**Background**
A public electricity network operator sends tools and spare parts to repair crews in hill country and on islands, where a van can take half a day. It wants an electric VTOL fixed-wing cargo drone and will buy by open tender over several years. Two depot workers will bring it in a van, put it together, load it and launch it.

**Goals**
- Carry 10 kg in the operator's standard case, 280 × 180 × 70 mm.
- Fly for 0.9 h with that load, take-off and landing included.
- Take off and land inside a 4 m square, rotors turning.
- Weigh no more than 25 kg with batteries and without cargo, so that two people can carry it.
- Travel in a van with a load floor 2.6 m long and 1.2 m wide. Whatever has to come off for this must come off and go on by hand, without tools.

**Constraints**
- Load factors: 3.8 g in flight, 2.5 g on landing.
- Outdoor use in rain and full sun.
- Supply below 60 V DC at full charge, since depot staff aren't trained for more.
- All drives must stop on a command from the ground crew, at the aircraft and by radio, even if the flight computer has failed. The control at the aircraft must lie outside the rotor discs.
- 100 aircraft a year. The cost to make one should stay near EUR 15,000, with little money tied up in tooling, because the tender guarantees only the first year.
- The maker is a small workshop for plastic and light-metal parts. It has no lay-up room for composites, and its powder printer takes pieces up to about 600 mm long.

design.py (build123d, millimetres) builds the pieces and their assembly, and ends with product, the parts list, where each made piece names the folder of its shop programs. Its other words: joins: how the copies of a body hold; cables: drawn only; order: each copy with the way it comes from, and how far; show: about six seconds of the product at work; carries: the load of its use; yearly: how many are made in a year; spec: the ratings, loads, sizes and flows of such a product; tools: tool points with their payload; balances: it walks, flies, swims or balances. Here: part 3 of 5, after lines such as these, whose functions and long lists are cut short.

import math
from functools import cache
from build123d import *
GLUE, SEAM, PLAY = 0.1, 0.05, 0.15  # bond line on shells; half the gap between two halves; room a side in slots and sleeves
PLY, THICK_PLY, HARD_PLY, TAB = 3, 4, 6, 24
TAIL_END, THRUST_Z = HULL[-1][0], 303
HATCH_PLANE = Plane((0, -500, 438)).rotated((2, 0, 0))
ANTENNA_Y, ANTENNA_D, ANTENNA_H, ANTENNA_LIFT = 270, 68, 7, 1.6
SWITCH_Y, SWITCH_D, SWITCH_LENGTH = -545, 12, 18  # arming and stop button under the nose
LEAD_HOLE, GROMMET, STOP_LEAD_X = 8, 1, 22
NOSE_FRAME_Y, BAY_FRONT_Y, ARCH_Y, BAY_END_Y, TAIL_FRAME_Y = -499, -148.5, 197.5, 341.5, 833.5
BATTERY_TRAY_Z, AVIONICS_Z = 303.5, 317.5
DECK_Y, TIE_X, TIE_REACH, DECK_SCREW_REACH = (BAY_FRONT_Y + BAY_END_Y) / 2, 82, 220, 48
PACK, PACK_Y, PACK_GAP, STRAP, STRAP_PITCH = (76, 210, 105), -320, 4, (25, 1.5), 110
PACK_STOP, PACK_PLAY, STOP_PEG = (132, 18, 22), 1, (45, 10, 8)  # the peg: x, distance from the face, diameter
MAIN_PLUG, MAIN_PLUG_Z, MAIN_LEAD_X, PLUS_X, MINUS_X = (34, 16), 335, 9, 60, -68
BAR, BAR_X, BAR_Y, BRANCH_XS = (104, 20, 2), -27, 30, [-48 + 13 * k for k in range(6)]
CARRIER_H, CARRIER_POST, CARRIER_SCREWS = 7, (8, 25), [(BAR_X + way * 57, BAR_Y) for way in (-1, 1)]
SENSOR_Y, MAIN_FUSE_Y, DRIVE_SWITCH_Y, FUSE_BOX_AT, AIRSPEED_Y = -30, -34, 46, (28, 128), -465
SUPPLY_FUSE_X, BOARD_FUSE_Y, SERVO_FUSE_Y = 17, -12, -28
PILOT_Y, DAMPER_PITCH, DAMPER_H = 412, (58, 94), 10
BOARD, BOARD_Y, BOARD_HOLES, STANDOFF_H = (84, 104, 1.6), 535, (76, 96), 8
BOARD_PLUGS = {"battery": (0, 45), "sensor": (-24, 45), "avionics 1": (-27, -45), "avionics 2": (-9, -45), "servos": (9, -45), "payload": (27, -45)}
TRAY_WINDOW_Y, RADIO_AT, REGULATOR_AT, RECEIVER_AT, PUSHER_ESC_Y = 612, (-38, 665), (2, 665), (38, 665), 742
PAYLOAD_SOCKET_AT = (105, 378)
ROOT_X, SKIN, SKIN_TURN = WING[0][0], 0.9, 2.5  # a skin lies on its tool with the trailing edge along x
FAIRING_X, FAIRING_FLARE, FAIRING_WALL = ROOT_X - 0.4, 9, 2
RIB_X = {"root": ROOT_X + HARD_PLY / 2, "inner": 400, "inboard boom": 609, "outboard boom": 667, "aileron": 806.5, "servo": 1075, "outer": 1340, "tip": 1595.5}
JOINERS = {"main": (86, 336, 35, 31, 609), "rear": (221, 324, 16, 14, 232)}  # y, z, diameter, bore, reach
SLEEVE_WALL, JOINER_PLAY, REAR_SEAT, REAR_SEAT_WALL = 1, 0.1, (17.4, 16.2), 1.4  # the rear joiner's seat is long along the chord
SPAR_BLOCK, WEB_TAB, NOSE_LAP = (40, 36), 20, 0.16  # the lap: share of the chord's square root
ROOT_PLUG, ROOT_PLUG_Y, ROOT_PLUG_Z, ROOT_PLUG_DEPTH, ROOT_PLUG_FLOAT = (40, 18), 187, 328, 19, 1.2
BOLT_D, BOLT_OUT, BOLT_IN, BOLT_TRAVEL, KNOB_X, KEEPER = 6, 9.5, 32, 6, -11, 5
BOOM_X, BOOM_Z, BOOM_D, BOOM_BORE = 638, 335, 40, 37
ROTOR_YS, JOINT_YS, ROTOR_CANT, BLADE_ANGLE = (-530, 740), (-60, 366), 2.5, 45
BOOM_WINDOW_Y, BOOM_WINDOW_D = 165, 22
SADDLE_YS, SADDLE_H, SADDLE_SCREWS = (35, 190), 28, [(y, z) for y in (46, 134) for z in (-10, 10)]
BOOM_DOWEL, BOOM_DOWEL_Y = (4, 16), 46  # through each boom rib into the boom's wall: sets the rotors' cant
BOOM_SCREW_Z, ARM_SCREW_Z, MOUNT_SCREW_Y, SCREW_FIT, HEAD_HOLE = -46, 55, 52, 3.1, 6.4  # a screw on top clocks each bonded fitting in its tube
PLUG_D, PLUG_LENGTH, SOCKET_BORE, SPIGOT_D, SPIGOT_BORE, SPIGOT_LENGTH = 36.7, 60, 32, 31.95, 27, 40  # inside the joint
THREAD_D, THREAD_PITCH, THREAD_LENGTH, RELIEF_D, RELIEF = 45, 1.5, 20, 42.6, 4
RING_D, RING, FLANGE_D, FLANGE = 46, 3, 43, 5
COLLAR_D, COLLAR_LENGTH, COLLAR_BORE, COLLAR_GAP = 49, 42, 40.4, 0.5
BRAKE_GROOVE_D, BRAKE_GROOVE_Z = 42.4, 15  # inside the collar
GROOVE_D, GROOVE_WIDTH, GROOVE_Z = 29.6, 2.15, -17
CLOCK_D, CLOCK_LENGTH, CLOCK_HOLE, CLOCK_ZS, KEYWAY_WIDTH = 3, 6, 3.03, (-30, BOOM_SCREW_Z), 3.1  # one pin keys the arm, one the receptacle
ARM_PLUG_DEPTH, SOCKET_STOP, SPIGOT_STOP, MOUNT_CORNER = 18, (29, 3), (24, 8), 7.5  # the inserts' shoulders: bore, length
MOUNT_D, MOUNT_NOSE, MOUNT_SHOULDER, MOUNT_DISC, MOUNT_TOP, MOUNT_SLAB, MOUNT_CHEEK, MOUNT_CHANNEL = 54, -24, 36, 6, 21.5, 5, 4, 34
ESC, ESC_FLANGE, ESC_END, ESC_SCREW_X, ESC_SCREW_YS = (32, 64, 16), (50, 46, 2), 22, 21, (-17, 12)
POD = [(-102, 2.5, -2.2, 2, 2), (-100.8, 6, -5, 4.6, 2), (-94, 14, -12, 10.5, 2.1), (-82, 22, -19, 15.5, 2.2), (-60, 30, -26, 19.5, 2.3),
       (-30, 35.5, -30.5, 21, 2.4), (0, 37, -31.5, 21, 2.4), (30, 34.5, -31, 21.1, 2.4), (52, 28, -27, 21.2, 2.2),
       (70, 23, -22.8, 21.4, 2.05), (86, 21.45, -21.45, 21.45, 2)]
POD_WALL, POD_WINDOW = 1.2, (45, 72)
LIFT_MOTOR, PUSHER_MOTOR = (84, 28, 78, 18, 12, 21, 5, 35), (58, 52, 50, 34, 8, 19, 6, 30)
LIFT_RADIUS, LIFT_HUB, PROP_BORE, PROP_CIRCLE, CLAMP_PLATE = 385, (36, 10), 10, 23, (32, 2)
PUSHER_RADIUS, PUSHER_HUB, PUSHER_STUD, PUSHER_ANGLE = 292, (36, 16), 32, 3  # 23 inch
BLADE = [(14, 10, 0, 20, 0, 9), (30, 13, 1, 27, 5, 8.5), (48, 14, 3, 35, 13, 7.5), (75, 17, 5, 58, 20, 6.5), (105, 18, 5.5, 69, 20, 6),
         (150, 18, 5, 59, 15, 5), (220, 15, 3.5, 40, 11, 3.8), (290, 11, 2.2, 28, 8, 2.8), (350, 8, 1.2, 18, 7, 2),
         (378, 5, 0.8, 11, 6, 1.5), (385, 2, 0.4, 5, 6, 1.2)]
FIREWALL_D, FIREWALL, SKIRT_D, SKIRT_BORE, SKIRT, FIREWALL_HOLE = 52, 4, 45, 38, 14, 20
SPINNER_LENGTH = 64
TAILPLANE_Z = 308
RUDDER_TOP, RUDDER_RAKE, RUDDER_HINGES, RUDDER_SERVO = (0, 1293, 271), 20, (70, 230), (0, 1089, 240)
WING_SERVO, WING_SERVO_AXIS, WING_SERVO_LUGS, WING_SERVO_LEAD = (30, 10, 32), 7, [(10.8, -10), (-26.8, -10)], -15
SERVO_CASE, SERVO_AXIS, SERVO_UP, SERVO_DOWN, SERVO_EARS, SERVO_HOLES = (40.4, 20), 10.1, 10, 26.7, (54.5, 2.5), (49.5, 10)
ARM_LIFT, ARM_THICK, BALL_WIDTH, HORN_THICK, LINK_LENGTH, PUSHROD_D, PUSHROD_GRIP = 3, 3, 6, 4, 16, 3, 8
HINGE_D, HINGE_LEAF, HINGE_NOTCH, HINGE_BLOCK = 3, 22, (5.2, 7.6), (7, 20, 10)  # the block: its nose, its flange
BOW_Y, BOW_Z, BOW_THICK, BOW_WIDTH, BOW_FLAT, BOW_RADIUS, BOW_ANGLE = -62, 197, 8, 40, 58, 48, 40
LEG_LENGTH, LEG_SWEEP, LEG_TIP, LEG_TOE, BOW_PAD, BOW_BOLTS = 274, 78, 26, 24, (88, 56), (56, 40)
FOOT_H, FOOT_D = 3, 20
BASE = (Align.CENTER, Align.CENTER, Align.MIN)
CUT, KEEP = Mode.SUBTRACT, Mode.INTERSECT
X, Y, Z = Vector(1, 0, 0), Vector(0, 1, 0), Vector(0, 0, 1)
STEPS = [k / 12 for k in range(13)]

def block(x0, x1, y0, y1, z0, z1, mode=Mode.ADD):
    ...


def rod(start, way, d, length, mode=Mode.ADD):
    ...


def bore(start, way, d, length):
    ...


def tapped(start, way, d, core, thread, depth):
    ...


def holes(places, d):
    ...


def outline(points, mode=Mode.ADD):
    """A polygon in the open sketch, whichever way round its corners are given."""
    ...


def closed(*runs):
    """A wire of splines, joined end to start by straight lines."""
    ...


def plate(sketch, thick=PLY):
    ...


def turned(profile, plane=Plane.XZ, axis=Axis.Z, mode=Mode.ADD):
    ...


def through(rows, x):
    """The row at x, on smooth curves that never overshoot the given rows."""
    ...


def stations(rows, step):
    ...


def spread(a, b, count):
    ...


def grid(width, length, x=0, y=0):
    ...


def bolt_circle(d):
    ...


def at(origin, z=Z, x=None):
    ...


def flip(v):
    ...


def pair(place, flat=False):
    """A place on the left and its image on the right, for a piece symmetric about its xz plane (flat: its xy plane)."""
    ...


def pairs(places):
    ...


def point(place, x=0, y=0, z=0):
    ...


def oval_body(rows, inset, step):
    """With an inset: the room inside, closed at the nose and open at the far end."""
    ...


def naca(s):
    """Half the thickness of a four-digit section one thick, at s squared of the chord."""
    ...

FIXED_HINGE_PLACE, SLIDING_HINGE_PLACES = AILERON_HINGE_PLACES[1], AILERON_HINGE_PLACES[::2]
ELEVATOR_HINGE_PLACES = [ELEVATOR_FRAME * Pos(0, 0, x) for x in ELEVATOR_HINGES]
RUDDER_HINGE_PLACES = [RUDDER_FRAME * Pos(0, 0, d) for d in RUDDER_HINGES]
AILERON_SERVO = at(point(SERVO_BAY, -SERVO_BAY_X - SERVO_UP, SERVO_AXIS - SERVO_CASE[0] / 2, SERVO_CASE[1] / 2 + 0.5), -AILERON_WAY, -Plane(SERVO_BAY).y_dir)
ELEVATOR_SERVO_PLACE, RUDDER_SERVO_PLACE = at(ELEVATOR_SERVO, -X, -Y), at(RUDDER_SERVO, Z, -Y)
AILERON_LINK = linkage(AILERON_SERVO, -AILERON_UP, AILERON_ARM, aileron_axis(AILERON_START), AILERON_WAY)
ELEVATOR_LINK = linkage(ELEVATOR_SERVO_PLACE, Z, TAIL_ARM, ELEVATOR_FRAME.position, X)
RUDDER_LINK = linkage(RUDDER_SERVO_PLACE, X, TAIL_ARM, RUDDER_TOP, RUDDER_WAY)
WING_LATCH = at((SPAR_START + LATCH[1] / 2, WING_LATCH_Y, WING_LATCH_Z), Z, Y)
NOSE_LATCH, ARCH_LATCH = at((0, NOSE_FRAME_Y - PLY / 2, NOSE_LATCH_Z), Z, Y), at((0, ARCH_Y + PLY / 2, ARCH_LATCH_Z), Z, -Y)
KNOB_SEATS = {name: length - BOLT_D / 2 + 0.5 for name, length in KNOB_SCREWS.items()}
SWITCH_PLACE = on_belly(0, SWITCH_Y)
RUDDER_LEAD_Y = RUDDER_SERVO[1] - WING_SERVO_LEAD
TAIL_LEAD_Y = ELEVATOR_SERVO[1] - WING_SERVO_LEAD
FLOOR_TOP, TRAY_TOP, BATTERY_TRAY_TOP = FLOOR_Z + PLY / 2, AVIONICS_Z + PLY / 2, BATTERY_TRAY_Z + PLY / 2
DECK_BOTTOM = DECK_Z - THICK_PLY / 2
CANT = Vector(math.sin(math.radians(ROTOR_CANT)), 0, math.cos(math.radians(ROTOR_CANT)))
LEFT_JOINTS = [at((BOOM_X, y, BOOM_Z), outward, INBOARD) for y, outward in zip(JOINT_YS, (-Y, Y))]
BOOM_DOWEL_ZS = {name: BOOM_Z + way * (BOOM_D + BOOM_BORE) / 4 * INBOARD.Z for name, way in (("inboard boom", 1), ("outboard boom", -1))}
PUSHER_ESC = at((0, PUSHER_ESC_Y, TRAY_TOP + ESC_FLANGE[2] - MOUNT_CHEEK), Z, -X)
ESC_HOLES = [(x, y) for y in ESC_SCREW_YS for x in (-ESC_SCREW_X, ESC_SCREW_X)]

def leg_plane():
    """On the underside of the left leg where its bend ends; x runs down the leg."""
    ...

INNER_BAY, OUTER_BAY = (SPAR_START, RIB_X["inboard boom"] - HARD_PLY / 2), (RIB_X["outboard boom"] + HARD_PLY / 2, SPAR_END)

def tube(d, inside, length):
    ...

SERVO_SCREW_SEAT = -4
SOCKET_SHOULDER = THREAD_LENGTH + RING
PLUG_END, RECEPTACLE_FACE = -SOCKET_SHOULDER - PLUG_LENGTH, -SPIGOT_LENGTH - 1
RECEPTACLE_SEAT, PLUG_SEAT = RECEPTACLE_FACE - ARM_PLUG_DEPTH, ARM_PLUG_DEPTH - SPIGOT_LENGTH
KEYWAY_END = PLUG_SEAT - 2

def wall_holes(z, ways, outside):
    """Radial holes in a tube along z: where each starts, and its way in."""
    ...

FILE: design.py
def socket_profile():
    plug, inside, thread, relief = PLUG_D / 2, SOCKET_BORE / 2, THREAD_D / 2, RELIEF_D / 2
    stop, back = SOCKET_STOP[0] / 2, RECEPTACLE_SEAT - SOCKET_STOP[1]
    return [(inside + 0.8, 0), (thread - 1, 0), (thread, -1), (thread, RELIEF - THREAD_LENGTH), (relief, RELIEF - THREAD_LENGTH), (relief, -THREAD_LENGTH),
            (RING_D / 2, -THREAD_LENGTH), (RING_D / 2, -SOCKET_SHOULDER), (plug, -SOCKET_SHOULDER), (plug, PLUG_END + 0.5), (plug - 0.5, PLUG_END),
            (inside, PLUG_END), (inside, back), (stop, back), (stop, RECEPTACLE_SEAT), (inside, RECEPTACLE_SEAT), (inside, -0.8)]


SOCKET_PINS = [hole for z in CLOCK_ZS for hole in wall_holes(z, [X], PLUG_D)]
SOCKET_THREADS, SPIGOT_THREADS = (wall_holes(z, [Y, -Y], PLUG_D) for z in (BOOM_SCREW_Z, ARM_SCREW_Z))


def make_arm_socket():
    """Thread M45 x 1.5. The arm's key stands on the inboard side, so that an arm of the other hand would go on with its motor down."""
    with BuildPart() as socket:
        turned(socket_profile())
        for hole in SOCKET_PINS:
            bore(*hole, CLOCK_HOLE, 4)
        for hole in SOCKET_THREADS:
            bore(*hole, 3, 4)
    return socket.part


def make_arm_spigot():
    """Its keyway finds the pin 3 before the plug's shroud, and 3.5 before the contacts, meet; its end takes the plug's own key."""
    nose, plug, inside, end = SPIGOT_D / 2, PLUG_D / 2, SPIGOT_BORE / 2, FLANGE + PLUG_LENGTH
    front, back = GROOVE_Z - GROOVE_WIDTH / 2, GROOVE_Z + GROOVE_WIDTH / 2
    stop, stop_end = SPIGOT_STOP[0] / 2, PLUG_SEAT + SPIGOT_STOP[1]
    with BuildPart() as spigot:
        turned([(inside, -SPIGOT_LENGTH), (nose - 0.8, -SPIGOT_LENGTH), (nose, 0.8 - SPIGOT_LENGTH), (nose, front), (GROOVE_D / 2, front), (GROOVE_D / 2, back),
                (nose, back), (nose, 0), (FLANGE_D / 2, 0), (FLANGE_D / 2, FLANGE), (plug, FLANGE), (plug, end - 0.5), (plug - 0.5, end),
                (SOCKET_BORE / 2, end), (SOCKET_BORE / 2, FLANGE + 6), (inside, FLANGE + 3.5), (inside, stop_end), (stop, stop_end), (stop, PLUG_SEAT), (inside, PLUG_SEAT)])
        block(stop, FLANGE_D, -KEYWAY_WIDTH / 2, KEYWAY_WIDTH / 2, -SPIGOT_LENGTH, KEYWAY_END, CUT)
        bore((stop, 0, KEYWAY_END), X, KEYWAY_WIDTH, FLANGE)
        for hole in SPIGOT_THREADS:
            bore(*hole, 3, 4)
    return spigot.part


COLLAR_START = COLLAR_GAP - THREAD_LENGTH


def make_arm_collar():
    """Its lip draws the spigot's flange onto the socket; an O-ring in its tail grips the arm tube, so that it can't shake loose."""
    outside, thread, lip, end = COLLAR_D / 2, THREAD_D / 2, COLLAR_BORE / 2, COLLAR_START + COLLAR_LENGTH
    front, back = BRAKE_GROOVE_Z - GROOVE_WIDTH / 2, BRAKE_GROOVE_Z + GROOVE_WIDTH / 2
    with BuildPart() as collar:
        turned([(thread, COLLAR_START), (outside - 0.5, COLLAR_START), (outside, COLLAR_START + 0.5), (outside, end - 1.5), (outside - 1.5, end), (lip, end),
                (lip, back), (BRAKE_GROOVE_D / 2, back), (BRAKE_GROOVE_D / 2, front), (lip, front),
                (lip, FLANGE), (thread + 0.2, FLANGE), (thread + 0.2, FLANGE - RELIEF), (thread, FLANGE - RELIEF)])
    return collar.part


MOUNT_END, MOUNT_CEILING, MOUNT_WEB = MOUNT_SHOULDER + PLUG_LENGTH, MOUNT_TOP - MOUNT_SLAB, MOUNT_SHOULDER - MOUNT_DISC
ESC_THREAD = 5.5


def make_motor_mount():
    """A plug for the arm tube and a channel: the motor stands on it, the controller hangs under its cheeks."""
    outside, plug, inside = MOUNT_D / 2, PLUG_D / 2, SOCKET_BORE / 2
    with BuildPart() as mount:
        turned([(inside, MOUNT_NOSE), (outside, MOUNT_NOSE), (outside, MOUNT_SHOULDER), (plug, MOUNT_SHOULDER), (plug, MOUNT_END - 0.5), (plug - 0.5, MOUNT_END), (inside, MOUNT_END)], Plane.XY, Axis.Y)
        block(-outside, outside, MOUNT_NOSE, MOUNT_SHOULDER, MOUNT_TOP, outside, CUT)
        block(-outside, outside, MOUNT_NOSE, MOUNT_WEB, -outside, MOUNT_CHEEK, CUT)
        with BuildSketch(Plane.XY.offset(MOUNT_CEILING)):
            with Locations((0, MOUNT_WEB - 40)):
                RectangleRounded(MOUNT_CHANNEL, 80, MOUNT_CORNER)
        extrude(amount=-MOUNT_D, mode=CUT)
        for x, y in bolt_circle(LIFT_MOTOR[-1]):
            bore((x, y, MOUNT_CEILING), Z, 4.5, MOUNT_SLAB)
        for x, y in ESC_HOLES:
            tapped((x, y, MOUNT_CHEEK), Z, 3, 2.5, ESC_THREAD, ESC_THREAD + 1.5)
        bore((0, MOUNT_SCREW_Y, 0), Z, 3, plug)
    return mount.part


@cache
def pod_shell():
    return oval_body(POD, 0, 14).cut(oval_body(POD, POD_WALL, 14))


def make_pod_top():
    with BuildPart() as top:
        add(pod_shell())
        block(-50, 50, -110, 110, SEAM, 50, KEEP)
        with BuildSketch(Plane.XY.offset(5)):
            with Locations((0, MOUNT_SHOULDER + 0.6 - POD_WINDOW[1] / 2)):
                RectangleRounded(*POD_WINDOW, 1)
        extrude(amount=30, mode=CUT)
        bore((0, MOUNT_SCREW_Y, 0), Z, HEAD_HOLE, 30)
    return top.part


POD_SCREW_SEAT = MOUNT_CHEEK - ESC_FLANGE[2] - 4


def make_pod_bottom():
    # Two posts reach up to the controller's flange
    with BuildPart() as posts:
        for x, y in ESC_HOLES[2:]:
            rod((x, y, MOUNT_CHEEK - ESC_FLANGE[2]), -Z, 9, 40)
        add(oval_body(POD, POD_WALL / 2, 14), mode=KEEP)
    with BuildPart() as bottom:
        add(pod_shell())
        block(-50, 50, -110, 110, -50, -SEAM, KEEP)
        add(posts.part)
        for x, y in ESC_HOLES[2:]:
            bore((x, y, MOUNT_CHEEK), -Z, 3.4, 10)
            bore((x, y, POD_SCREW_SEAT), -Z, 6.4, 40)
        with BuildSketch(Plane.XY.offset(-20)):
            with GridLocations(9, 0, 3, 1):
                SlotOverall(36, 4, rotation=90)
        extrude(amount=-20, mode=CUT)
    return bottom.part


def make_clamp_plate():
    with BuildSketch() as disc:
        Circle(CLAMP_PLATE[0] / 2)
        holes(bolt_circle(PROP_CIRCLE), 3.2)
        holes([(0, 0)], 6)
    return plate(disc, CLAMP_PLATE[1])


def make_firewall():
    """Closes the tail cone; z points aft from the shell's end."""
    outside, skirt, inside, hole = FIREWALL_D / 2, SKIRT_D / 2, SKIRT_BORE / 2, FIREWALL_HOLE / 2
    with BuildPart() as firewall:
        turned([(hole, FIREWALL), (outside, FIREWALL), (outside, 0), (skirt, 0), (skirt, 0.8 - SKIRT), (skirt - 0.8, -SKIRT), (inside, -SKIRT), (inside, 0), (hole, 0)])
        for x, y in bolt_circle(PUSHER_MOTOR[-1]):
            bore((x, y, 0), Z, 4.5, FIREWALL)
        for x, y in bolt_circle(2):
            bore((0, 0, -SKIRT / 2), (x, y, 0), 3, outside)
    return firewall.part


SPINNER_SEAT = PUSHER_STUD + 6


def make_spinner():
    """z runs aft from the propeller's seat; one screw holds it on the end of the shaft."""
    r = PUSHER_MOTOR[0] / 2 - 1
    with BuildPart() as spinner:
        for wall, mode in ((0, Mode.ADD), (1.4, CUT)):
            with BuildSketch(Plane.XZ):
                with BuildLine():
                    side = Spline((r - wall, 1), (0.86 * r - wall, SPINNER_LENGTH * 0.5), (0.5 * r - wall, SPINNER_LENGTH * 0.85 - wall), (0, SPINNER_LENGTH - wall), tangents=[(0, 1), (-1, 0)])
                    Polyline(side @ 1, (0, 1), side @ 0)
                make_face()
            revolve(axis=Axis.Z, mode=mode)
        rod((0, 0, PUSHER_STUD), Z, 9.5, SPINNER_LENGTH - PUSHER_STUD - 1.8)
        bore((0, 0, 0), Z, 3.4, SPINNER_LENGTH)
        bore((0, 0, SPINNER_SEAT), Z, 6.2, SPINNER_LENGTH)
        block(-40, 40, -14, 14, 0, PUSHER_HUB[1] - 1, CUT)
    return spinner.part


# ---------------------------------------------------------------- power distribution

POSTS = [(MINUS_X, 8), *((x, 5) for x in BRANCH_XS)]  # x, thread
HEXAGONS = {5: (8, 3.5, 12), 8: (13, 5.3, 16)}  # the posts' bolts: across flats, head, length


def make_bus_bar():
    """The minus bar. Each lug is clamped to it between a bolt's head and a lock nut, with no plastic in the grip."""
    with BuildSketch() as bar:
        RectangleRounded(*BAR[:2], 3)
        for x, d in POSTS:
            holes([(x - BAR_X, 0)], d + 0.5)
    return plate(bar, BAR[2])


def make_bar_carrier():
    """The bolts' heads are bonded in its pockets; its two posts carry the lid."""
    with BuildPart() as carrier:
        with BuildSketch():
            with Locations((BAR_X, BAR_Y)):
                RectangleRounded(CARRIER_SCREWS[1][0] - CARRIER_SCREWS[0][0] + CARRIER_POST[0], BAR[1] - 2, 3)
        extrude(amount=CARRIER_H)
        for x, y in CARRIER_SCREWS:
            rod((x, y, 0), Z, *CARRIER_POST)
            bore((x, y, 0), Z, 2.3, CARRIER_POST[1])
        for x, d in POSTS:
            with BuildSketch(Plane.XY.offset(CARRIER_H)):
                with Locations((x, BAR_Y)):
                    RegularPolygon(HEXAGONS[d][0] / 2 + PLAY, 6, major_radius=False)
            extrude(amount=-HEXAGONS[d][1] - GLUE, mode=CUT)
    return carrier.part


def make_bar_lid():
    """Keeps every lead off the bar."""
    with BuildSketch() as lid:
        with Locations((BAR_X, BAR_Y)):
            RectangleRounded(CARRIER_SCREWS[1][0] - CARRIER_SCREWS[0][0] + CARRIER_POST[0] + 2, BAR[1] + 16, 4)
        holes(CARRIER_SCREWS, 3.4)
    return plate(lid)


def make_power_board():
    with BuildPart() as board:
        with BuildSketch():
            RectangleRounded(*BOARD[:2], 3)
            holes(grid(*BOARD_HOLES), 3.2)
        extrude(amount=BOARD[2])
    return board.part


# ---------------------------------------------------------------- bought units

def motor_base(motor):
    d, height, stator, _, shaft, bearing, width, circle = motor
    with BuildPart() as base:
        with BuildSketch():
            Circle(d / 2 - 3)
            with PolarLocations(d / 2 - 6, 4, 45 if d > 70 else 0):
                Circle(d / 12, mode=CUT)
        extrude(amount=4)
        rod((0, 0, 0), Z, circle + 8, 6)
        rod((0, 0, 0), Z, bearing + 4, height - 4.5)
        bore((0, 0, 0), Z, shaft + 2, height)
        for z in bearing_seats(motor):
            bore((0, 0, z), Z, bearing, width)
        for x, y in bolt_circle(circle):
            bore((x, y, 0), Z, 4, 6)
    return base.part


def bearing_seats(motor):
    return 1, motor[1] - 4.5 - motor[6]


def motor_stator(motor):
    _, height, stator, stack, _, bearing, _, circle = motor
    with BuildPart() as windings:
        with BuildSketch(Plane.XY.offset(min((height + 2 - stack) / 2, height - 4.5 - stack))):
            Circle(stator / 2)
            Circle(bearing / 2 + 2, mode=CUT)
            with PolarLocations(stator * 0.43, 24 if stator > 60 else 12):
                Rectangle(stator * 0.2, 1.6, mode=CUT)
        extrude(amount=stack)
        bore((0, 0, 0), Z, circle + 8, 6)
    return windings.part


def motor_bearing(motor):
    return tube(motor[5], motor[4] + 0.06, motor[6])


def motor_bell(motor):
    d, height, stator, _, shaft, *_ = motor
    with BuildPart() as bell:
        turned([(stator / 2 + 0.3, 5), (d / 2, 5), (d / 2, height - 4), (d / 2 - 3, height - 1), (18, height - 1), (17, height), (0, height), (0, 1), (shaft / 2, 1),
                (shaft / 2, height - 4), (stator / 2 + 0.3, height - 4)])
        with BuildSketch(Plane.XY.offset(height - 4)):
            with PolarLocations(stator / 4 + 9, 6):
                RectangleRounded(stator / 2 - 20, stator / 4, 2)
        extrude(amount=4, mode=CUT)
    return bell.part


def make_lift_bell():
    with BuildPart() as bell:
        add(motor_bell(LIFT_MOTOR))
        rod((0, 0, LIFT_MOTOR[1]), Z, PROP_BORE - 0.05, 4)
        for x, y in bolt_circle(PROP_CIRCLE):
            bore((x, y, LIFT_MOTOR[1]), -Z, 3, 4)
    return bell.part


def make_pusher_bell():
    with BuildPart() as bell:
        add(motor_bell(PUSHER_MOTOR))
        rod((0, 0, PUSHER_MOTOR[1]), Z, 8, PUSHER_STUD)
        bore((0, 0, PUSHER_MOTOR[1] + PUSHER_STUD), -Z, 3, 8)
    return bell.part


def propeller(radius, pitch, hub, hand):
    """Thrust along z; hand 1 turns anticlockwise about it."""
    size, wires = radius / LIFT_RADIUS, []
    for r in stations(BLADE, 35):
        _, ahead, above, chord, angle, thick = through(BLADE, r)
        section = Plane((r * size, hand * ahead * size, above * size), (0, -hand * math.cos(math.radians(angle * pitch)), -math.sin(math.radians(angle * pitch))), X * -hand)
        sides = [[section.from_local_coords((chord * size * s * s, side * (thick * size * naca(s) + 0.2 * s))) for s in STEPS] for side in (1, -1)]
        wires.append(closed(sides[0], sides[1][::-1]))
    blade = Solid.make_loft(wires)
    with BuildPart() as prop:
        Cylinder(hub[0] / 2, hub[1])
        add([blade, blade.rotate(Axis.Z, 180)])
    return prop.part


def make_lift_propeller(hand):
    with BuildPart() as prop:
        add(propeller(LIFT_RADIUS, 1, LIFT_HUB, hand))
        Hole(PROP_BORE / 2)
        with Locations(*bolt_circle(PROP_CIRCLE)):
            Hole(1.6)
    return prop.part


def make_pusher_propeller():
    with BuildPart() as prop:
        add(propeller(PUSHER_RADIUS, 1.6, PUSHER_HUB, 1))
        Hole(4.05)
    return prop.part


def make_speed_controller():
    top = MOUNT_CHEEK - ESC_FLANGE[2]
    with BuildPart() as esc:
        block(-ESC[0] / 2, ESC[0] / 2, ESC_END - ESC[1], ESC_END, top - ESC[2], top)
        with BuildSketch(Plane.XY.offset(top)):
            with Locations((0, ESC_END - ESC_FLANGE[1] / 2)):
                RectangleRounded(*ESC_FLANGE[:2], 3)
            holes(ESC_HOLES, 3.4)
        extrude(amount=ESC_FLANGE[2])
        for x in spread(-12, 12, 5):
            block(x - 1.5, x + 1.5, ESC_END - ESC[1] + 6, ESC_END - 6, top - ESC[2], top - ESC[2] + 3, CUT)
    return esc.part


def make_pusher_controller():
    """The lift controllers' case with a 30 mm fan on its fins, as it runs all through the cruise."""
    fins, y = MOUNT_CHEEK - ESC_FLANGE[2] - ESC[2], ESC_END - ESC[1] / 2
    with BuildPart() as esc:
        add(make_speed_controller())
        with BuildSketch(Plane.XY.offset(fins)):
            with Locations((0, y)):
                RectangleRounded(30, 30, 3)
                Circle(13.5, mode=CUT)
                Circle(7)
                Rectangle(28, 2)
        extrude(amount=-7)
    return esc.part


def make_servo_case():
    """The ears' holes are those of the eyelets that come with it."""
    middle = SERVO_AXIS - SERVO_CASE[0] / 2
    with BuildPart() as case:
        with BuildSketch():
            with Locations((middle, 0)):
                RectangleRounded(*SERVO_CASE, 1)
        extrude(amount=-SERVO_UP - SERVO_DOWN)
        with BuildSketch(Plane.XY.offset(-SERVO_UP)):
            with Locations((middle, 0)):
                RectangleRounded(SERVO_EARS[0], SERVO_CASE[1], 1.6)
            holes(grid(*SERVO_HOLES, x=middle), 3.1)
        extrude(amount=SERVO_EARS[1])
        rod((0, 0, 0), Z, 13, 1.6)
        bore((0, 0, -4), Z, 6, 8)
    return case.part


def make_wing_servo_case():
    length, thick, height = WING_SERVO
    with BuildPart() as case:
        block(WING_SERVO_AXIS - length, WING_SERVO_AXIS, -thick / 2, thick / 2, -height, 0)
        for x, z in WING_SERVO_LUGS:
            block(x - 3.8, x + 3.8, -1, 1, z - 4, z + 4)
            bore((x, -1, z), Y, 2.5, 2)
        bore((0, 0, -4), Z, 6, 8)
    return case.part


def make_servo_output(arm):
    """The 25-tooth spline with its aluminium arm, tapped M2 at the end."""
    with BuildPart() as output:
        rod((0, 0, -3.9), Z, 5.9, ARM_LIFT + 3.9)
        with BuildSketch(Plane.XY.offset(ARM_LIFT)):
            Circle(4.2)
            with Locations((arm / 2, 0)):
                SlotCenterToCenter(arm, 5.6)
            holes([(arm, 0)], 2)
        extrude(amount=ARM_THICK)
    return output.part


def make_link_ball():
    with BuildPart() as ball:
        Sphere(2.5)
        Cylinder(1.7, BALL_WIDTH)
        Hole(1.05)
    return ball.part


def make_link_socket():
    with BuildPart() as socket:
        Cylinder(3.7, 2.4)
        block(2, 6, -1.6, 1.6, -1.2, 1.2)
        rod((5, 0, 0), X, 4.8, LINK_LENGTH - 5)
        Sphere(2.53, mode=CUT)
        bore((LINK_LENGTH, 0, 0), -X, PUSHROD_D + 0.1, PUSHROD_GRIP)
    return socket.part


def link_length(link):
    return (link[2].position - link[1].position).length - 2 * (LINK_LENGTH - PUSHROD_GRIP) - 0.4


def make_hinge_fork():
    with BuildPart() as fork:
        Cylinder(2, 4.2)
        block(-3.4, 0, -1.2, 1.2, -2.1, 2.1)
        Box(4.8, 6, 2.1, mode=CUT)
        Cylinder(0.6, 4.2)
        rod((-3, 0, 0), -X, HINGE_D, HINGE_LEAF - 3)
    return fork.part


def make_hinge_eye():
    with BuildPart() as eye:
        Cylinder(2, 1.9)
        block(0, 3.4, -1.2, 1.2, -0.95, 0.95)
        rod((3, 0, 0), X, HINGE_D, HINGE_LEAF - 7)
        Hole(0.65)
    return eye.part


def make_panel_socket(size, depth):
    """A keyed power and signal socket; its face is z = 0."""
    with BuildPart() as socket:
        Box(*size, depth, align=(Align.CENTER, Align.CENTER, Align.MAX))
        with BuildSketch():
            Trapezoid(size[1] - 3.8, size[0] - 3.8, 88, rotation=90)
        extrude(amount=-8.5, mode=CUT)
    return socket.part


def make_panel_plug(size, depth, gap, play):
    """Its nose has a lead-in."""
    with BuildPart() as plug:
        block(-size[0] / 2, size[0] / 2, -size[1] / 2, size[1] / 2, gap, gap + depth)
        with BuildSketch(Plane.XY.offset(gap)):
            Trapezoid(size[1] - 3.8 - play, size[0] - 3.8 - play, 88, rotation=90)
        extrude(amount=-8 - gap)
        chamfer(plug.edges().group_by(Axis.Z)[0], 1.5)
    return plug.part


ARM_CONTACTS = [(0, 5.5, 4), (0, -5.5, 4), (-6, 1.8, 1.5), (-6, -1.8, 1.5)]  # plus, minus, signal, signal ground
SHROUD = (22, 7)


def make_arm_receptacle():
    """The live side, so it has the hollow contacts; they float by 0.3. A keyway in its rim takes a pin, and a groove the adhesive and a screw's tip."""
    face, nose = RECEPTACLE_FACE, SHROUD[1] - SPIGOT_LENGTH
    with BuildPart() as receptacle:
        rod((0, 0, face), -Z, SOCKET_BORE - 0.1, ARM_PLUG_DEPTH)
        rod((0, 0, face), Z, SHROUD[0], nose - face)
        chamfer(receptacle.edges().group_by(Axis.Z)[-1], 1)
        turned([(r, BOOM_SCREW_Z + z) for r, z in ((SOCKET_BORE / 2 - 1, -2), (SOCKET_BORE, -2), (SOCKET_BORE, 2), (SOCKET_BORE / 2 - 1, 2))], mode=CUT)
        block(BOOM_D / 2 - CLOCK_LENGTH - 0.3, BOOM_D, -KEYWAY_WIDTH / 2, KEYWAY_WIDTH / 2, RECEPTACLE_SEAT, face, CUT)
        for x, y, d in ARM_CONTACTS:
            bore((x, y, nose), -Z, d + 0.3, SHROUD[1] + 1)
    return receptacle.part

def make_arm_plug():
    floor = SHROUD[1] + 0.5 - SPIGOT_LENGTH
    with BuildPart() as plug:
        rod((0, 0, -SPIGOT_LENGTH), Z, SPIGOT_BORE - 0.1, ARM_PLUG_DEPTH)
        block(SPIGOT_BORE / 2 - 1, SPIGOT_D / 2 - 0.5, -CLOCK_D / 2, CLOCK_D / 2, KEYWAY_END - 3, KEYWAY_END)
        bore((0, 0, floor), -Z, SHROUD[0] + 0.6, SHROUD[1] + 1)
        for x, y, d in ARM_CONTACTS:
            rod((x, y, floor), -Z, d, SHROUD[1])
            chamfer(plug.edges().filter_by_position(Axis.Z, floor - SHROUD[1] - 0.01, floor - SHROUD[1] + 0.01).sort_by_distance((x, y, floor))[0], d / 4)
    return plug.part


def make_case(width, length, height, radius=3):
    """A module in a plain case."""
    with BuildPart() as case:
        with BuildSketch():
            RectangleRounded(width, length, radius)
        extrude(amount=height)
        chamfer(case.edges().group_by(Axis.Z)[-1], 0.8)
    return case.part


PILOT, RADIO, RECEIVER, AIRSPEED, SENSOR = (45, 95, 18), (32, 54, 14), (22, 40, 10), (24, 20, 12), (34, 14, 30)
MAIN_FUSE, SUPPLY_FUSE, FUSE_BOX, DRIVE_SWITCH = (24, 56, 22), (30, 12, 20), (110, 50, 26), (44, 64, 22)
REGULATOR, SERVO_PLUG = (40, 55, 18), (6.5, 14)


def make_autopilot():
    with BuildPart() as pilot:
        add(make_case(*PILOT))
        with Locations((0, 0, PILOT[2])):
            add(make_case(38, 38, 16))
    return pilot.part


LUGS = {5: (9.5, 1.7, 23, 5.5, 8), 8: (14, 2, 34, 9, 13)}  # by thread: width and thickness of the palm, length, diameter and length of the barrel
BAR_TOP = FLOOR_TOP + CARRIER_H + BAR[2]
LEAD_Z = BAR_TOP + LUGS[8][3] / 2


def make_current_sensor():
    with BuildPart() as sensor:
        add(make_case(*SENSOR))
        bore((0, -SENSOR[1], LEAD_Z - FLOOR_TOP), Y, 11, 2 * SENSOR[1])
    return sensor.part


def make_antenna():
    with BuildPart() as antenna:
        Cylinder(ANTENNA_D / 2, ANTENNA_H, align=BASE)
        fillet(antenna.edges().group_by(Axis.Z)[-1], 4)
    return antenna.part


def make_strap():
    width, height = 2 * PACK[0] + PACK_GAP, PACK[2] + PLY
    with BuildPart() as strap:
        with BuildSketch(Plane.XZ):
            RectangleRounded(width + 2 * STRAP[1], height + 2 * STRAP[1], STRAP[1])
            Rectangle(width, height, mode=CUT)
        extrude(amount=STRAP[0] / 2, both=True)
    return strap.part


def make_ring_terminal(d):
    width, thick, length, barrel, crimp = LUGS[d]
    neck = length - width / 2 - crimp
    with BuildPart() as terminal:
        with BuildSketch():
            Circle(width / 2)
            outline([(0, -width / 2), (width / 2, -width / 2), (neck + 2, -barrel / 3), (neck + 2, barrel / 3), (width / 2, width / 2), (0, width / 2)])
            holes([(0, 0)], d + 0.4)
        extrude(amount=thick)
        rod((neck, 0, barrel / 2 + 0.02), X, barrel, crimp)
    return terminal.part


def make_damper():
    with BuildPart() as damper:
        Cylinder(5, DAMPER_H, align=BASE)
        rod((0, 0, -8), Z, 4, DAMPER_H + 16)
    return damper.part


def make_eye_bolt():
    with BuildPart() as eye:
        Cylinder(5.5, 3, align=BASE)
        rod((0, 0, 0), -Z, 4, 11)
        with Locations(at((0, 0, 11), X, Y)):
            Torus(7.5, 2)
    return eye.part


def make_arming_switch():
    with BuildPart() as switch:
        turned([(0, -2.5), (4.5, -2.5), (4.5, -1.5), (7, -1.5), (7.5, 0), (SWITCH_D / 2, 0), (SWITCH_D / 2, SWITCH_LENGTH - 4), (0, SWITCH_LENGTH - 4)])
        block(-3, 3, -0.3, 0.3, SWITCH_LENGTH - 4, SWITCH_LENGTH)
    return switch.part


def make_payload_socket():
    with BuildPart() as socket:
        turned([(0, -14), (6, -14), (6, 0), (8, 0), (8, 4), (5, 4), (5, -4), (0, -4)])
    return socket.part


def make_sleeve(name, length, closed_end=0):
    d = JOINERS[name][2]
    with BuildPart() as sleeve:
        Cylinder(d / 2 + SLEEVE_WALL, length, align=BASE)
        bore((0, 0, 0), Z, d + JOINER_PLAY, length - closed_end)
    return sleeve.part


def o_ring(inside, cord):
    with BuildPart() as ring:
        Torus((inside + cord) / 2, cord / 2)
    return ring.part


def make_foot():
    with BuildPart() as foot:
        turned([(0, 0), (FOOT_D / 2, 0), (0.42 * FOOT_D, -FOOT_H), (0, -FOOT_H)])
    return foot.part


# ---------------------------------------------------------------- standard fasteners

HEADS = {("ISO4762", 2): (3.8, 2, 1.5), ("ISO4762", 3): (5.5, 3, 2.5), ("ISO4762", 4): (7, 4, 3), ("ISO7380", 3): (5.7, 1.65, 2), ("ISO7380", 4): (7.6, 2.2, 2.5),
         ("TAPPING", 2.2): (4.2, 1.8, 1.5), ("TAPPING", 2.9): (5.5, 2.4, 2)}


@cache
def screw(kind, d, length):
    head, height, key = HEADS[kind, d]
    crown = [(head / 2, height * 0.9), (head * 0.45, height)] if kind == "ISO4762" else [(head / 2, height * 0.3), (head * 0.4, height * 0.7), (head * 0.26, height)]
    tip = (0.1 * d, 0.8 * d) if kind == "TAPPING" else (0.38 * d, 0.12 * d)
    with BuildPart() as part:
        turned([(0, -length), (tip[0], -length), (d / 2, tip[1] - length), (d / 2, 0), (head / 2, 0), *crown, (0, height)])
        with BuildSketch(Plane.XY.offset(height)):
            RegularPolygon(key / 2, 6, major_radius=False)
        extrude(amount=-height * 0.55, mode=CUT)
    return part.part


@cache
def nut(d, flats, height):
    with BuildPart() as part:
        with BuildSketch():
            RegularPolygon(flats / 2, 6, major_radius=False)
            holes([(0, 0)], d)
        extrude(amount=height)
    return part.part


def make_anchor_nut():
    with BuildPart() as part:
        add(nut(3, 5.5, 3.6))
        turned([(1.5, 0), (4.5, 0), (4.5, 0.8), (1.5, 0.8)])
    return part.part


def make_lock_nut(d, flats, body, height):
    with BuildPart() as part:
        add(nut(d, flats, body))
        turned([(d / 2, body), (0.47 * flats, body), (0.4 * flats, height), (d / 2, height)])
    return part.part


LOCK_NUTS = {5: (5, 8, 4.7, 6.2), 8: (8, 13, 6.8, 9.2)}


def hexagon_bolt(d):
    flats, head, length = HEXAGONS[d]
    with BuildPart() as part:
        with BuildSketch():
            RegularPolygon(flats / 2, 6, major_radius=False)
        extrude(amount=head)
        turned([(0, 0), (d / 2, 0), (d / 2, 0.6 - length), (d / 2 - 0.6, -length), (0, -length)])
    return part.part


def dowel(d, length):
    with BuildPart() as part:
        Cylinder(d / 2, length, align=BASE)
        chamfer(part.edges().filter_by(GeomType.CIRCLE), d / 10)
    return part.part


@cache
def insert(d, length):
    with BuildPart() as part:
        turned([(d / 2, 0), (d / 2 + 0.5, 0), (d / 2 + 0.5, -length), (d / 2, -length)])
    return part.part


# ---------------------------------------------------------------- where the copies stand; left copies come first

def across(y):
    return at((0, y, 0), -Y, X)


def lengthwise(*xs):
    return [at((x, 0, 0), X, Y) for x in xs]


def ribs(name):
    return lengthwise(RIB_X[name], -RIB_X[name])


def webs(y):
    return pair(across(y), flat=True)


def in_seam(height):
    return pair(HATCH_PLANE.location * Pos(0, 0, height), flat=True)


def spanwise(name, start):
    y, z, *_ = JOINERS[name]
    return at((start, y, z), X, Y)


def on_each(frames, places):
    return [frame * place for frame in frames for place in places]


def at_height(points, z, way=Z):
    return [at((x, y, z), way, X) for x, y in points]


def link_ends(link):
    """Frames of the two sockets, x toward the other end."""
    a, b = link[1].position, link[2].position
    return [at(a, Plane(link[1]).z_dir, b - a), at(b, Plane(link[1]).z_dir, a - b)]


def pushrod_place(link):
    end = Plane(link_ends(link)[0])
    return at(end.origin + end.x_dir * (LINK_LENGTH - PUSHROD_GRIP + 0.2), end.x_dir)


def mirrored_link(link):
    return [pair(place)[1] for place in link]


SIDES = {"left": 1, "right": -1}
ARMS = [f"{side} {end}" for side in SIDES for end in ("front", "rear")]
HANDS = [-1, 1, 1, -1]  # left front and right rear turn clockwise, so that each rotor's drag torque and its outward lean yaw the same way
CANTS = [CANT, flip(CANT)]
ARM_PLACES = [at((side * BOOM_X, y, BOOM_Z), up, inward.cross(up)) for side, up in zip(SIDES.values(), CANTS) for y, inward in zip(ROTOR_YS, (Y, -Y))]
JOINT_PLACES = pairs(LEFT_JOINTS)
MOTOR_PLACES = [place * Pos(0, 0, MOUNT_TOP) for place in ARM_PLACES]
CLOCK_PLACES = pairs(on_each(LEFT_JOINTS, [at((BOOM_D / 2, 0, z), -X) for z in CLOCK_ZS]))
BOOM_DOWEL_PLACES = pairs([at((RIB_X[name] - way * HARD_PLY / 2, BOOM_DOWEL_Y, BOOM_DOWEL_ZS[name]), X * way, Y) for name, way in (("inboard boom", 1), ("outboard boom", -1))])
ARM_UPS = [up for up in CANTS for _ in ROTOR_YS]
ARM_TUBE_PLACES = [at(point(joint, z=FLANGE), Plane(joint).z_dir, up) for joint, up in zip(JOINT_PLACES, ARM_UPS)]
SOCKET_SCREW_PLACES = [at(point(joint, z=BOOM_SCREW_Z) + up * BOOM_D / 2, up) for joint, up in zip(JOINT_PLACES, ARM_UPS)]
ARM_SCREW_PLACES = [at(p + up * BOOM_D / 2, up) for joint, arm, up in zip(JOINT_PLACES, ARM_PLACES, ARM_UPS) for p in (point(joint, z=ARM_SCREW_Z), point(arm, y=MOUNT_SCREW_Y))]
ROTOR_PLACES = [place * Rot(0, 0, math.copysign(BLADE_ANGLE, place.position.X)) for place in MOTOR_PLACES]
PROP_Z = LIFT_MOTOR[1] + LIFT_HUB[1] / 2
CLAMP_Z = LIFT_MOTOR[1] + LIFT_HUB[1] + CLAMP_PLATE[1]

FIREWALL_PLACE = at((0, TAIL_END, THRUST_Z), Y, X)
PUSHER_PLACE = FIREWALL_PLACE * Pos(0, 0, FIREWALL)
PUSHER_ROTOR = PUSHER_PLACE * Rot(0, 0, PUSHER_ANGLE)
PUSHER_SEAT = PUSHER_ROTOR * Pos(0, 0, PUSHER_MOTOR[1])

LATCHES = {"left wing latch": WING_LATCH, "right wing latch": pair(WING_LATCH)[1], "nose latch": NOSE_LATCH, "arch latch": ARCH_LATCH}
KNOB_SCREW_PLACES = [place * Pos(KNOB_X, 0, KNOB_SEATS[name.split()[-2]]) for name, place in LATCHES.items()]
SPAR_BLOCK_PLACES = pairs([spanwise("main", x + way * (SPAR_BLOCK[0] + GLUE) / 2) for x, way in zip(INNER_BAY, (1, -1))])
ROOT_PLUG_PLACES = pair(at((FAIRING_X, ROOT_PLUG_Y, ROOT_PLUG_Z), X, Y))
MAIN_PLUG_PLACE, MAIN_PLUG_DEPTH = at((0, BAY_FRONT_Y - PLY / 2 - 2, MAIN_PLUG_Z), -Y, X), 18
SADDLE_PLACES = [Pos(side * BOOM_X, 0, BOOM_Z) * Rot(0, turn, 0) for side, turns in ((1, (180, 0)), (-1, (0, 180))) for turn in turns]
SADDLE_SCREW_PLACES = [at((side * (RIB_X[name] + way * HARD_PLY / 2), y, BOOM_Z + z), X * side * way) for side in SIDES.values()
                       for name, way in (("inboard boom", -1), ("outboard boom", 1)) for y, z in SADDLE_SCREWS]

LINKS = {"left aileron": AILERON_LINK, "right aileron": mirrored_link(AILERON_LINK), "left elevator": ELEVATOR_LINK,
         "right elevator": mirrored_link(ELEVATOR_LINK), "rudder": RUDDER_LINK}
HINGE_PLACES = [*pair(FIXED_HINGE_PLACE), *pairs(ELEVATOR_HINGE_PLACES), *RUDDER_HINGE_PLACES]
TAIL_SERVO_PLACES = [*pair(ELEVATOR_SERVO_PLACE), RUDDER_SERVO_PLACE]
TAIL_SCREW_PLACES = [at((x, SERVO_SCREW_SEAT, z), -Y) for x, z in WING_SERVO_LUGS]
TAIL_SCREW_PLACES = [*pairs(on_each([ELEVATOR_SERVO_PLACE], TAIL_SCREW_PLACES)), *on_each([RUDDER_SERVO_PLACE], TAIL_SCREW_PLACES)]
BALL_PLACES = [place for link in LINKS.values() for place in link[1:]]

TOE = leg_plane().from_local_coords((LEG_LENGTH, -LEG_SWEEP, 0))
SHOE_PLACES = pair(Pos(TOE.X, BOW_Y + TOE.Y, FOOT_H))
TIE_PLACES, DECK_SCREW_PLACES = (pairs([Pos(TIE_X, DECK_Y + way * reach, DECK_BOTTOM) for way in (-1, 1)]) for reach in (TIE_REACH, DECK_SCREW_REACH))
CLEAT_PLACES = [*TIE_PLACES, *DECK_SCREW_PLACES]
BAR_POSTS = [(x, BAR_Y) for x, _ in POSTS]
TERMINALS = [at((x, BAR_Y, BAR_TOP), Z, -Y if x == MINUS_X else Y) for x, _ in POSTS]  # the battery's lug points forward, the branches' aft
LID_Z = FLOOR_TOP + CARRIER_POST[1]
STOP_PLACES = [at((0, PACK_Y + way * (PACK[1] / 2 + PACK_PLAY), BATTERY_TRAY_TOP), Z, X * way) for way in (-1, 1)]
PLATE_Z = TRAY_TOP + DAMPER_H + PLY / 2
PILOT_Z, BOARD_Z = PLATE_Z + PLY / 2, TRAY_TOP + STANDOFF_H
PACK_X = (PACK[0] + PACK_GAP) / 2
# Each servo's own lead ends in a plug; z points toward the servo
AILERON_LEAD = point(AILERON_SERVO, z=-SERVO_UP - SERVO_DOWN + 4, x=SERVO_AXIS)
AILERON_PLUG, ELEVATOR_PLUG = at((940, AILERON_LEAD.Y - 22, AILERON_LEAD.Z), X, Y), at((38, TAIL_LEAD_Y - 15, TAILPLANE_Z), -Y, X)
RUDDER_PLUG = at((0, RUDDER_LEAD_Y, RUDDER_SERVO[2] + 20), -Z, X)


# ---------------------------------------------------------------- wiring

def lead(d, finish, corners, bend=6, body="airframe"):
    """A cable through straight runs and round bends."""
    corners = [Vector(c) for c in corners]
    ways = [(b - a).normalized() for a, b in zip(corners, corners[1:])]
    runs = [(b - a).length for a, b in zip(corners, corners[1:])]
    turns = [0] + [math.tan(math.radians(u.get_angle(v)) / 2) for u, v in zip(ways, ways[1:])] + [0]
    points = [(corners[0], ways[0])]
    for k in range(1, len(corners) - 1):
        radius = min(bend * d, 0.98 * runs[k - 1] / (turns[k - 1] + turns[k]), 0.98 * runs[k] / (turns[k] + turns[k + 1]))
        points += [(corners[k] - ways[k - 1] * radius * turns[k], ways[k - 1]), (corners[k] + ways[k] * radius * turns[k], ways[k])]
    return {"d": d, "finish": finish, "through": [[body, xyz(p), xyz(way)] for p, way in [*points, (corners[-1], ways[-1])]]}


def xyz(v):
    return [round(c, 4) for c in Vector(v)]


def on_side(side, corners):
    return [(side * x, y, z) for x, y, z in map(tuple, corners)]


def barrel_end(k):
    width, _, length, barrel, _ = LUGS[POSTS[k][1]]
    return point(TERMINALS[k], length - width / 2, 0, barrel / 2 + 0.02)


def fuse_outlet(k):
    """One of the five on the fuse box's back, from right to left."""
    return Vector(FUSE_BOX_AT[0] + (k - 2) * 20, FUSE_BOX_AT[1] + FUSE_BOX[1] / 2, LEAD_Z)


def over_fuses(k, z):
    """From a lug on the minus bar up to a height over the fuse box."""
    bar = barrel_end(k)
    return [bar, bar + Y * 12, (bar.X, FUSE_BOX_AT[1] - FUSE_BOX[1] / 2 - 12, z)]


RED, BLACK, GREY = "red rubber", "black rubber", "grey plastic"
MAIN_WIRE, MOTOR_WIRE, PHASE_WIRE, RAIL_WIRE, THIN_WIRE, SIGNAL_WIRE, SERVO_WIRE, HARNESS = 9.5, 5, 3.5, 3, 2.5, 2, 1.2, 4  # the first two: 25 and 6 mm2, in silicone
PUSHER_WIRE = 4.2  # 4 mm2, in silicone: the pusher's phases lie in the still air of the tail cone
ARM_WIRES = [(MOTOR_WIRE, RED), (MOTOR_WIRE, BLACK), (SERVO_WIRE, GREY), (SERVO_WIRE, BLACK)]  # as the arm's contacts


def servo_lead(corners):
    """Supply, return and signal side by side."""
    corners = [Vector(c) for c in corners]
    step = Vector(1, 1, 1) * 0.75 * SERVO_WIRE
    first, last = (step - way * step.dot(way) for way in ((corners[1] - corners[0]).normalized(), (corners[-1] - corners[-2]).normalized()))
    return [lead(SERVO_WIRE, finish, [corners[0] + first * k, *(c + step * k for c in corners[1:-1]), corners[-1] + last * k]) for k, finish in zip((0, -1, 1), (RED, BLACK, GREY))]


def battery_leads():
    """The packs' leads arch over, so that the main plug can be drawn back. Plus goes through the main fuse and the drive switch to the fuse box, minus through the sensor to the bar."""
    front, end, top = PACK_Y - PACK[1] / 2, PACK_Y + PACK[1] / 2, BATTERY_TRAY_TOP + PACK[2]
    plug, socket, link_z = point(MAIN_PLUG_PLACE, z=MAIN_PLUG_DEPTH).Y, point(MAIN_PLUG_PLACE, z=-MAIN_PLUG_DEPTH).Y, top - 21
    fuse, switch, box = MAIN_FUSE_Y - MAIN_FUSE[1] / 2, DRIVE_SWITCH_Y - DRIVE_SWITCH[1] / 2, FUSE_BOX_AT[1] - FUSE_BOX[1] / 2
    leads = [lead(MAIN_WIRE, BLACK, [(PACK_X, front, link_z), (PACK_X, front - 34, link_z), (-PACK_X, front - 34, link_z), (-PACK_X, front, link_z)]),
             *(lead(MAIN_WIRE, RED, [(PLUS_X, a, LEAD_Z), (PLUS_X, b, LEAD_Z)]) for a, b in ((fuse + MAIN_FUSE[1], switch), (switch + DRIVE_SWITCH[1], box)))]
    for side, finish, goal in ((1, RED, Vector(PLUS_X, fuse, LEAD_Z)), (-1, BLACK, barrel_end(0))):
        x, z, outlet = side * MAIN_LEAD_X, MAIN_PLUG_Z, side * (PACK_X + 18)
        leads += [lead(MAIN_WIRE, finish, [(outlet, end - 20, top), (outlet, end - 20, top + 31), (x, plug - 30, top + 31), (x, plug - 30, z), (x, plug, z)]),
                  lead(MAIN_WIRE, finish, [(x, socket, z), (x, socket + 30, z), (goal.X, fuse - 30, goal.Z), goal])]
    return leads


def root_leads():
    """To the sockets in the wing roots: for each lift motor a plus from its own fuse and a minus from the bar, and the autopilot's harness."""
    back, front, z, over = FAIRING_X - ROOT_PLUG_DEPTH, PILOT_Y - PILOT[1] / 2, PILOT_Z + 12, FLOOR_TOP + FUSE_BOX[2] + 6
    leads = []
    for side, lugs, fuses in ((1, (6, 5), (4, 3)), (-1, (1, 2), (0, 1))):
        for n, (lug, fuse) in enumerate(zip(lugs, map(fuse_outlet, fuses))):
            plus_y, minus_y = fuse.Y + 20 + 9 * n, FUSE_BOX_AT[1] + 9 * n
            for finish, start, y, height, contact in ((RED, [fuse, (fuse.X, plus_y, LEAD_Z)], plus_y, LEAD_Z, 7 + 7 * n),
                                                      (BLACK, [*over_fuses(lug, over), (barrel_end(lug).X, minus_y, over)], minus_y, over, 7 * n - 14)):
                leads += [lead(MOTOR_WIRE, finish, [*start, *on_side(side, [(112, y, height), (125, ROOT_PLUG_Y + contact, ROOT_PLUG_Z), (back, ROOT_PLUG_Y + contact, ROOT_PLUG_Z)])], 4)]
    return leads + [lead(HARNESS, GREY, on_side(side, [(16, front, z), (16, 320, z), (58, 270, z), (58, ROOT_PLUG_Y, z), (105, ROOT_PLUG_Y, z - 6),
                                                      (135, ROOT_PLUG_Y, ROOT_PLUG_Z), (back, ROOT_PLUG_Y, ROOT_PLUG_Z)])) for side in SIDES.values()]


def wing_leads(k, side):
    """They are laid before the upper skin goes on, and hang out of the boom's ends until the receptacles are crimped on."""
    def bundle(y, z):
        return [(ROOT_X + ROOT_PLUG_DEPTH, ROOT_PLUG_Y + y, ROOT_PLUG_Z + z), (260, ROOT_PLUG_Y + y, ROOT_PLUG_Z + z), (440, BOOM_WINDOW_Y + y, BOOM_Z + z)]

    plug = AILERON_PLUG.position
    slack = [(850, BOOM_WINDOW_Y, BOOM_Z), (870, 205, BOOM_Z), (905, 205, BOOM_Z), (905, plug.Y, plug.Z)]
    leads = [*servo_lead(on_side(side, [*bundle(0, 0), *slack, plug])),
             *servo_lead(on_side(side, [point(AILERON_PLUG, z=SERVO_PLUG[1]), (AILERON_LEAD.X, plug.Y, plug.Z), AILERON_LEAD]))]
    for joint, way in zip(JOINT_PLACES[2 * k:], (-1, 1)):
        for (u, v, _), (d, finish) in zip(ARM_CONTACTS, ARM_WIRES):
            end, y = point(joint, u, v, RECEPTACLE_SEAT), way * (3.5 if d == MOTOR_WIRE else 7)
            leads += [lead(d, finish, [*on_side(side, bundle(y, end.Z - BOOM_Z)), (end.X, BOOM_WINDOW_Y + y, end.Z), end], 4)]
    return leads


def arm_leads(joint, arm):
    top = MOUNT_CHEEK - ESC_FLANGE[2]
    middle = [point(joint, z=PLUG_SEAT), point(joint, z=80), point(arm, 0, 120, top - ESC[2] / 2), point(arm, 0, ESC_END, top - ESC[2] / 2)]
    supply = [lead(d, finish, [p + point(joint, u, v) - joint.position for p in middle]) for (u, v, _), (d, finish) in zip(ARM_CONTACTS, ARM_WIRES)]
    return supply + [lead(PHASE_WIRE, BLACK, [point(arm, x, MOUNT_NOSE - 6, top), point(arm, x, MOUNT_NOSE - 6, MOUNT_TOP)]) for x in (-7, 0, 7)]


def pusher_leads():
    """Supply, three phases, and the lead of the Hall sensor by which the controller parks the blades."""
    middle, over = MOUNT_CHEEK - ESC_FLANGE[2] - ESC[2] / 2, FLOOR_TOP + FUSE_BOX[2] + 6
    inlet, outlet = point(PUSHER_ESC, 0, ESC_END, middle), point(PUSHER_ESC, 0, ESC_END - ESC[1], middle)
    supply = [lead(MOTOR_WIRE, finish, [*start, (x, 330, 280), (x, 640, 280), (x, 690, inlet.Z), (x, inlet.Y, inlet.Z)])
              for finish, start, x in ((RED, [fuse_outlet(2), fuse_outlet(2) + Y * 70], 7), (BLACK, [*over_fuses(3, over), (barrel_end(3).X, 250, over)], -7))]
    return supply + [lead(d, finish, [(lane, outlet.Y, outlet.Z), (lane, 798, outlet.Z), (lane, 826, 296), (lane, 1410, 296), (x, 1445, THRUST_Z + z), (x, TAIL_END + FIREWALL, THRUST_Z + z)])
                     for d, finish, lane, x, z in ((PUSHER_WIRE, BLACK, -6.3, -6.3, -3.7), (PUSHER_WIRE, BLACK, 0, 0, -7.3), (PUSHER_WIRE, BLACK, 6.3, 6.3, -3.7), (SIGNAL_WIRE, GREY, -10, -8, 2))]


def board_leads():
    """The power board and the servo regulator have a fuse each ahead of the drive switch, and stay alive when it opens."""
    plugs = {name: Vector(x, BOARD_Y + y, BOARD_Z + BOARD[2]) for name, (x, y) in BOARD_PLUGS.items()}
    rear, leads = PILOT_Y + PILOT[1] / 2, []
    regulator = Vector(REGULATOR_AT[0], REGULATOR_AT[1] - REGULATOR[1] / 2, TRAY_TOP + REGULATOR[2])

    def from_below(plug, z):
        return [(plug.X, 560, z), (plug.X, TRAY_WINDOW_Y, z), (plug.X, TRAY_WINDOW_Y, 354), (plug.X, plug.Y, 354), plug]

    def to_regulator(x, z):
        return [(x, 560, z), (x, TRAY_WINDOW_Y, z), (x, TRAY_WINDOW_Y, regulator.Z - 9), (x, regulator.Y, regulator.Z - 9)]

    for y, way, lane, ends in ((BOARD_FUSE_Y, 1, 293, [from_below(plugs["battery"] + X * u, 293) for u in (-2.5, 2.5)]), (SERVO_FUSE_Y, -1, 288, [to_regulator(u, 288) for u in (-13, -9)])):
        (fuse_in, fuse_out), x = (Vector(SUPPLY_FUSE_X + end * SUPPLY_FUSE[0] / 2, y, LEAD_Z) for end in (1, -1)), 2 * way - 16
        leads += [lead(THIN_WIRE, RED, [(PLUS_X - MAIN_FUSE[0] / 2, y, LEAD_Z), fuse_in]),
                  lead(THIN_WIRE, RED, [fuse_out, (x, y, LEAD_Z), (x, y + 12, lane), (x, 470, lane), *ends[0]]),
                  lead(THIN_WIRE, BLACK, [*(Vector(p) + X * way * THIN_WIRE / 2 for p in over_fuses(4, lane)), (x + 12, 470, lane), *ends[1]])]
    sensor = Vector(MINUS_X + 10, SENSOR_Y, FLOOR_TOP + SENSOR[2])
    leads += [lead(SIGNAL_WIRE, GREY, [sensor, (sensor.X, sensor.Y, 303), (-24, 250, 303), *from_below(plugs["sensor"], 303)])]
    for name, x in (("avionics 1", -17), ("avionics 2", -7)):
        leads += [lead(THIN_WIRE, GREY, [plugs[name], (plugs[name].X, plugs[name].Y, PILOT_Z + 14), (x, rear + 10, PILOT_Z + 14), (x, rear, PILOT_Z + 14)])]
    backup, top = plugs["servos"], regulator + Y * 8
    leads += [lead(THIN_WIRE, GREY, [backup, (backup.X, backup.Y, 362), (backup.X, top.Y, 362), (backup.X, top.Y, top.Z)]),
              *(lead(RAIL_WIRE, finish, [(x, top.Y, top.Z), (x, top.Y, 362), (x, rear + 30, 362), (x, rear + 14, PILOT_Z + 14), (x, rear, PILOT_Z + 14)]) for finish, x in ((RED, 13), (BLACK, 17)))]
    x, z = PAYLOAD_SOCKET_AT
    return leads + [lead(THIN_WIRE, GREY, [plugs["payload"], (plugs["payload"].X, plugs["payload"].Y, z), (x, 410, z), (x, BAY_END_Y - PLY / 2 + 14, z)])]


def stop_leads():
    """The drive switch's enable loop: through the button under the nose, and through a channel of the pilot's receiver."""
    top, z, inlet = FLOOR_TOP + DRIVE_SWITCH[2], BATTERY_TRAY_Z - 8, Vector(RECEIVER_AT[0] - 8, RECEIVER_AT[1] - RECEIVER[1] / 2, TRAY_TOP + 6)
    button = [point(SWITCH_PLACE, z=SWITCH_LENGTH), point(SWITCH_PLACE, z=30), point(SWITCH_PLACE, STOP_LEAD_X, z=30), (STOP_LEAD_X, NOSE_FRAME_Y - 16, z), (STOP_LEAD_X, -400, z),
              (STOP_LEAD_X, -130, 280), (PLUS_X - 12, DRIVE_SWITCH_Y - 20, 286), (PLUS_X - 12, DRIVE_SWITCH_Y - 20, top)]
    remote = [(PLUS_X, DRIVE_SWITCH_Y + 20, top), (PLUS_X, DRIVE_SWITCH_Y + 20, 298), (PLUS_X, 300, 298), (inlet.X, 400, 298), (inlet.X, TRAY_WINDOW_Y, 298), (inlet.X, TRAY_WINDOW_Y, inlet.Z), inlet]
    return [lead(SIGNAL_WIRE, GREY, corners) for corners in (button, remote)]
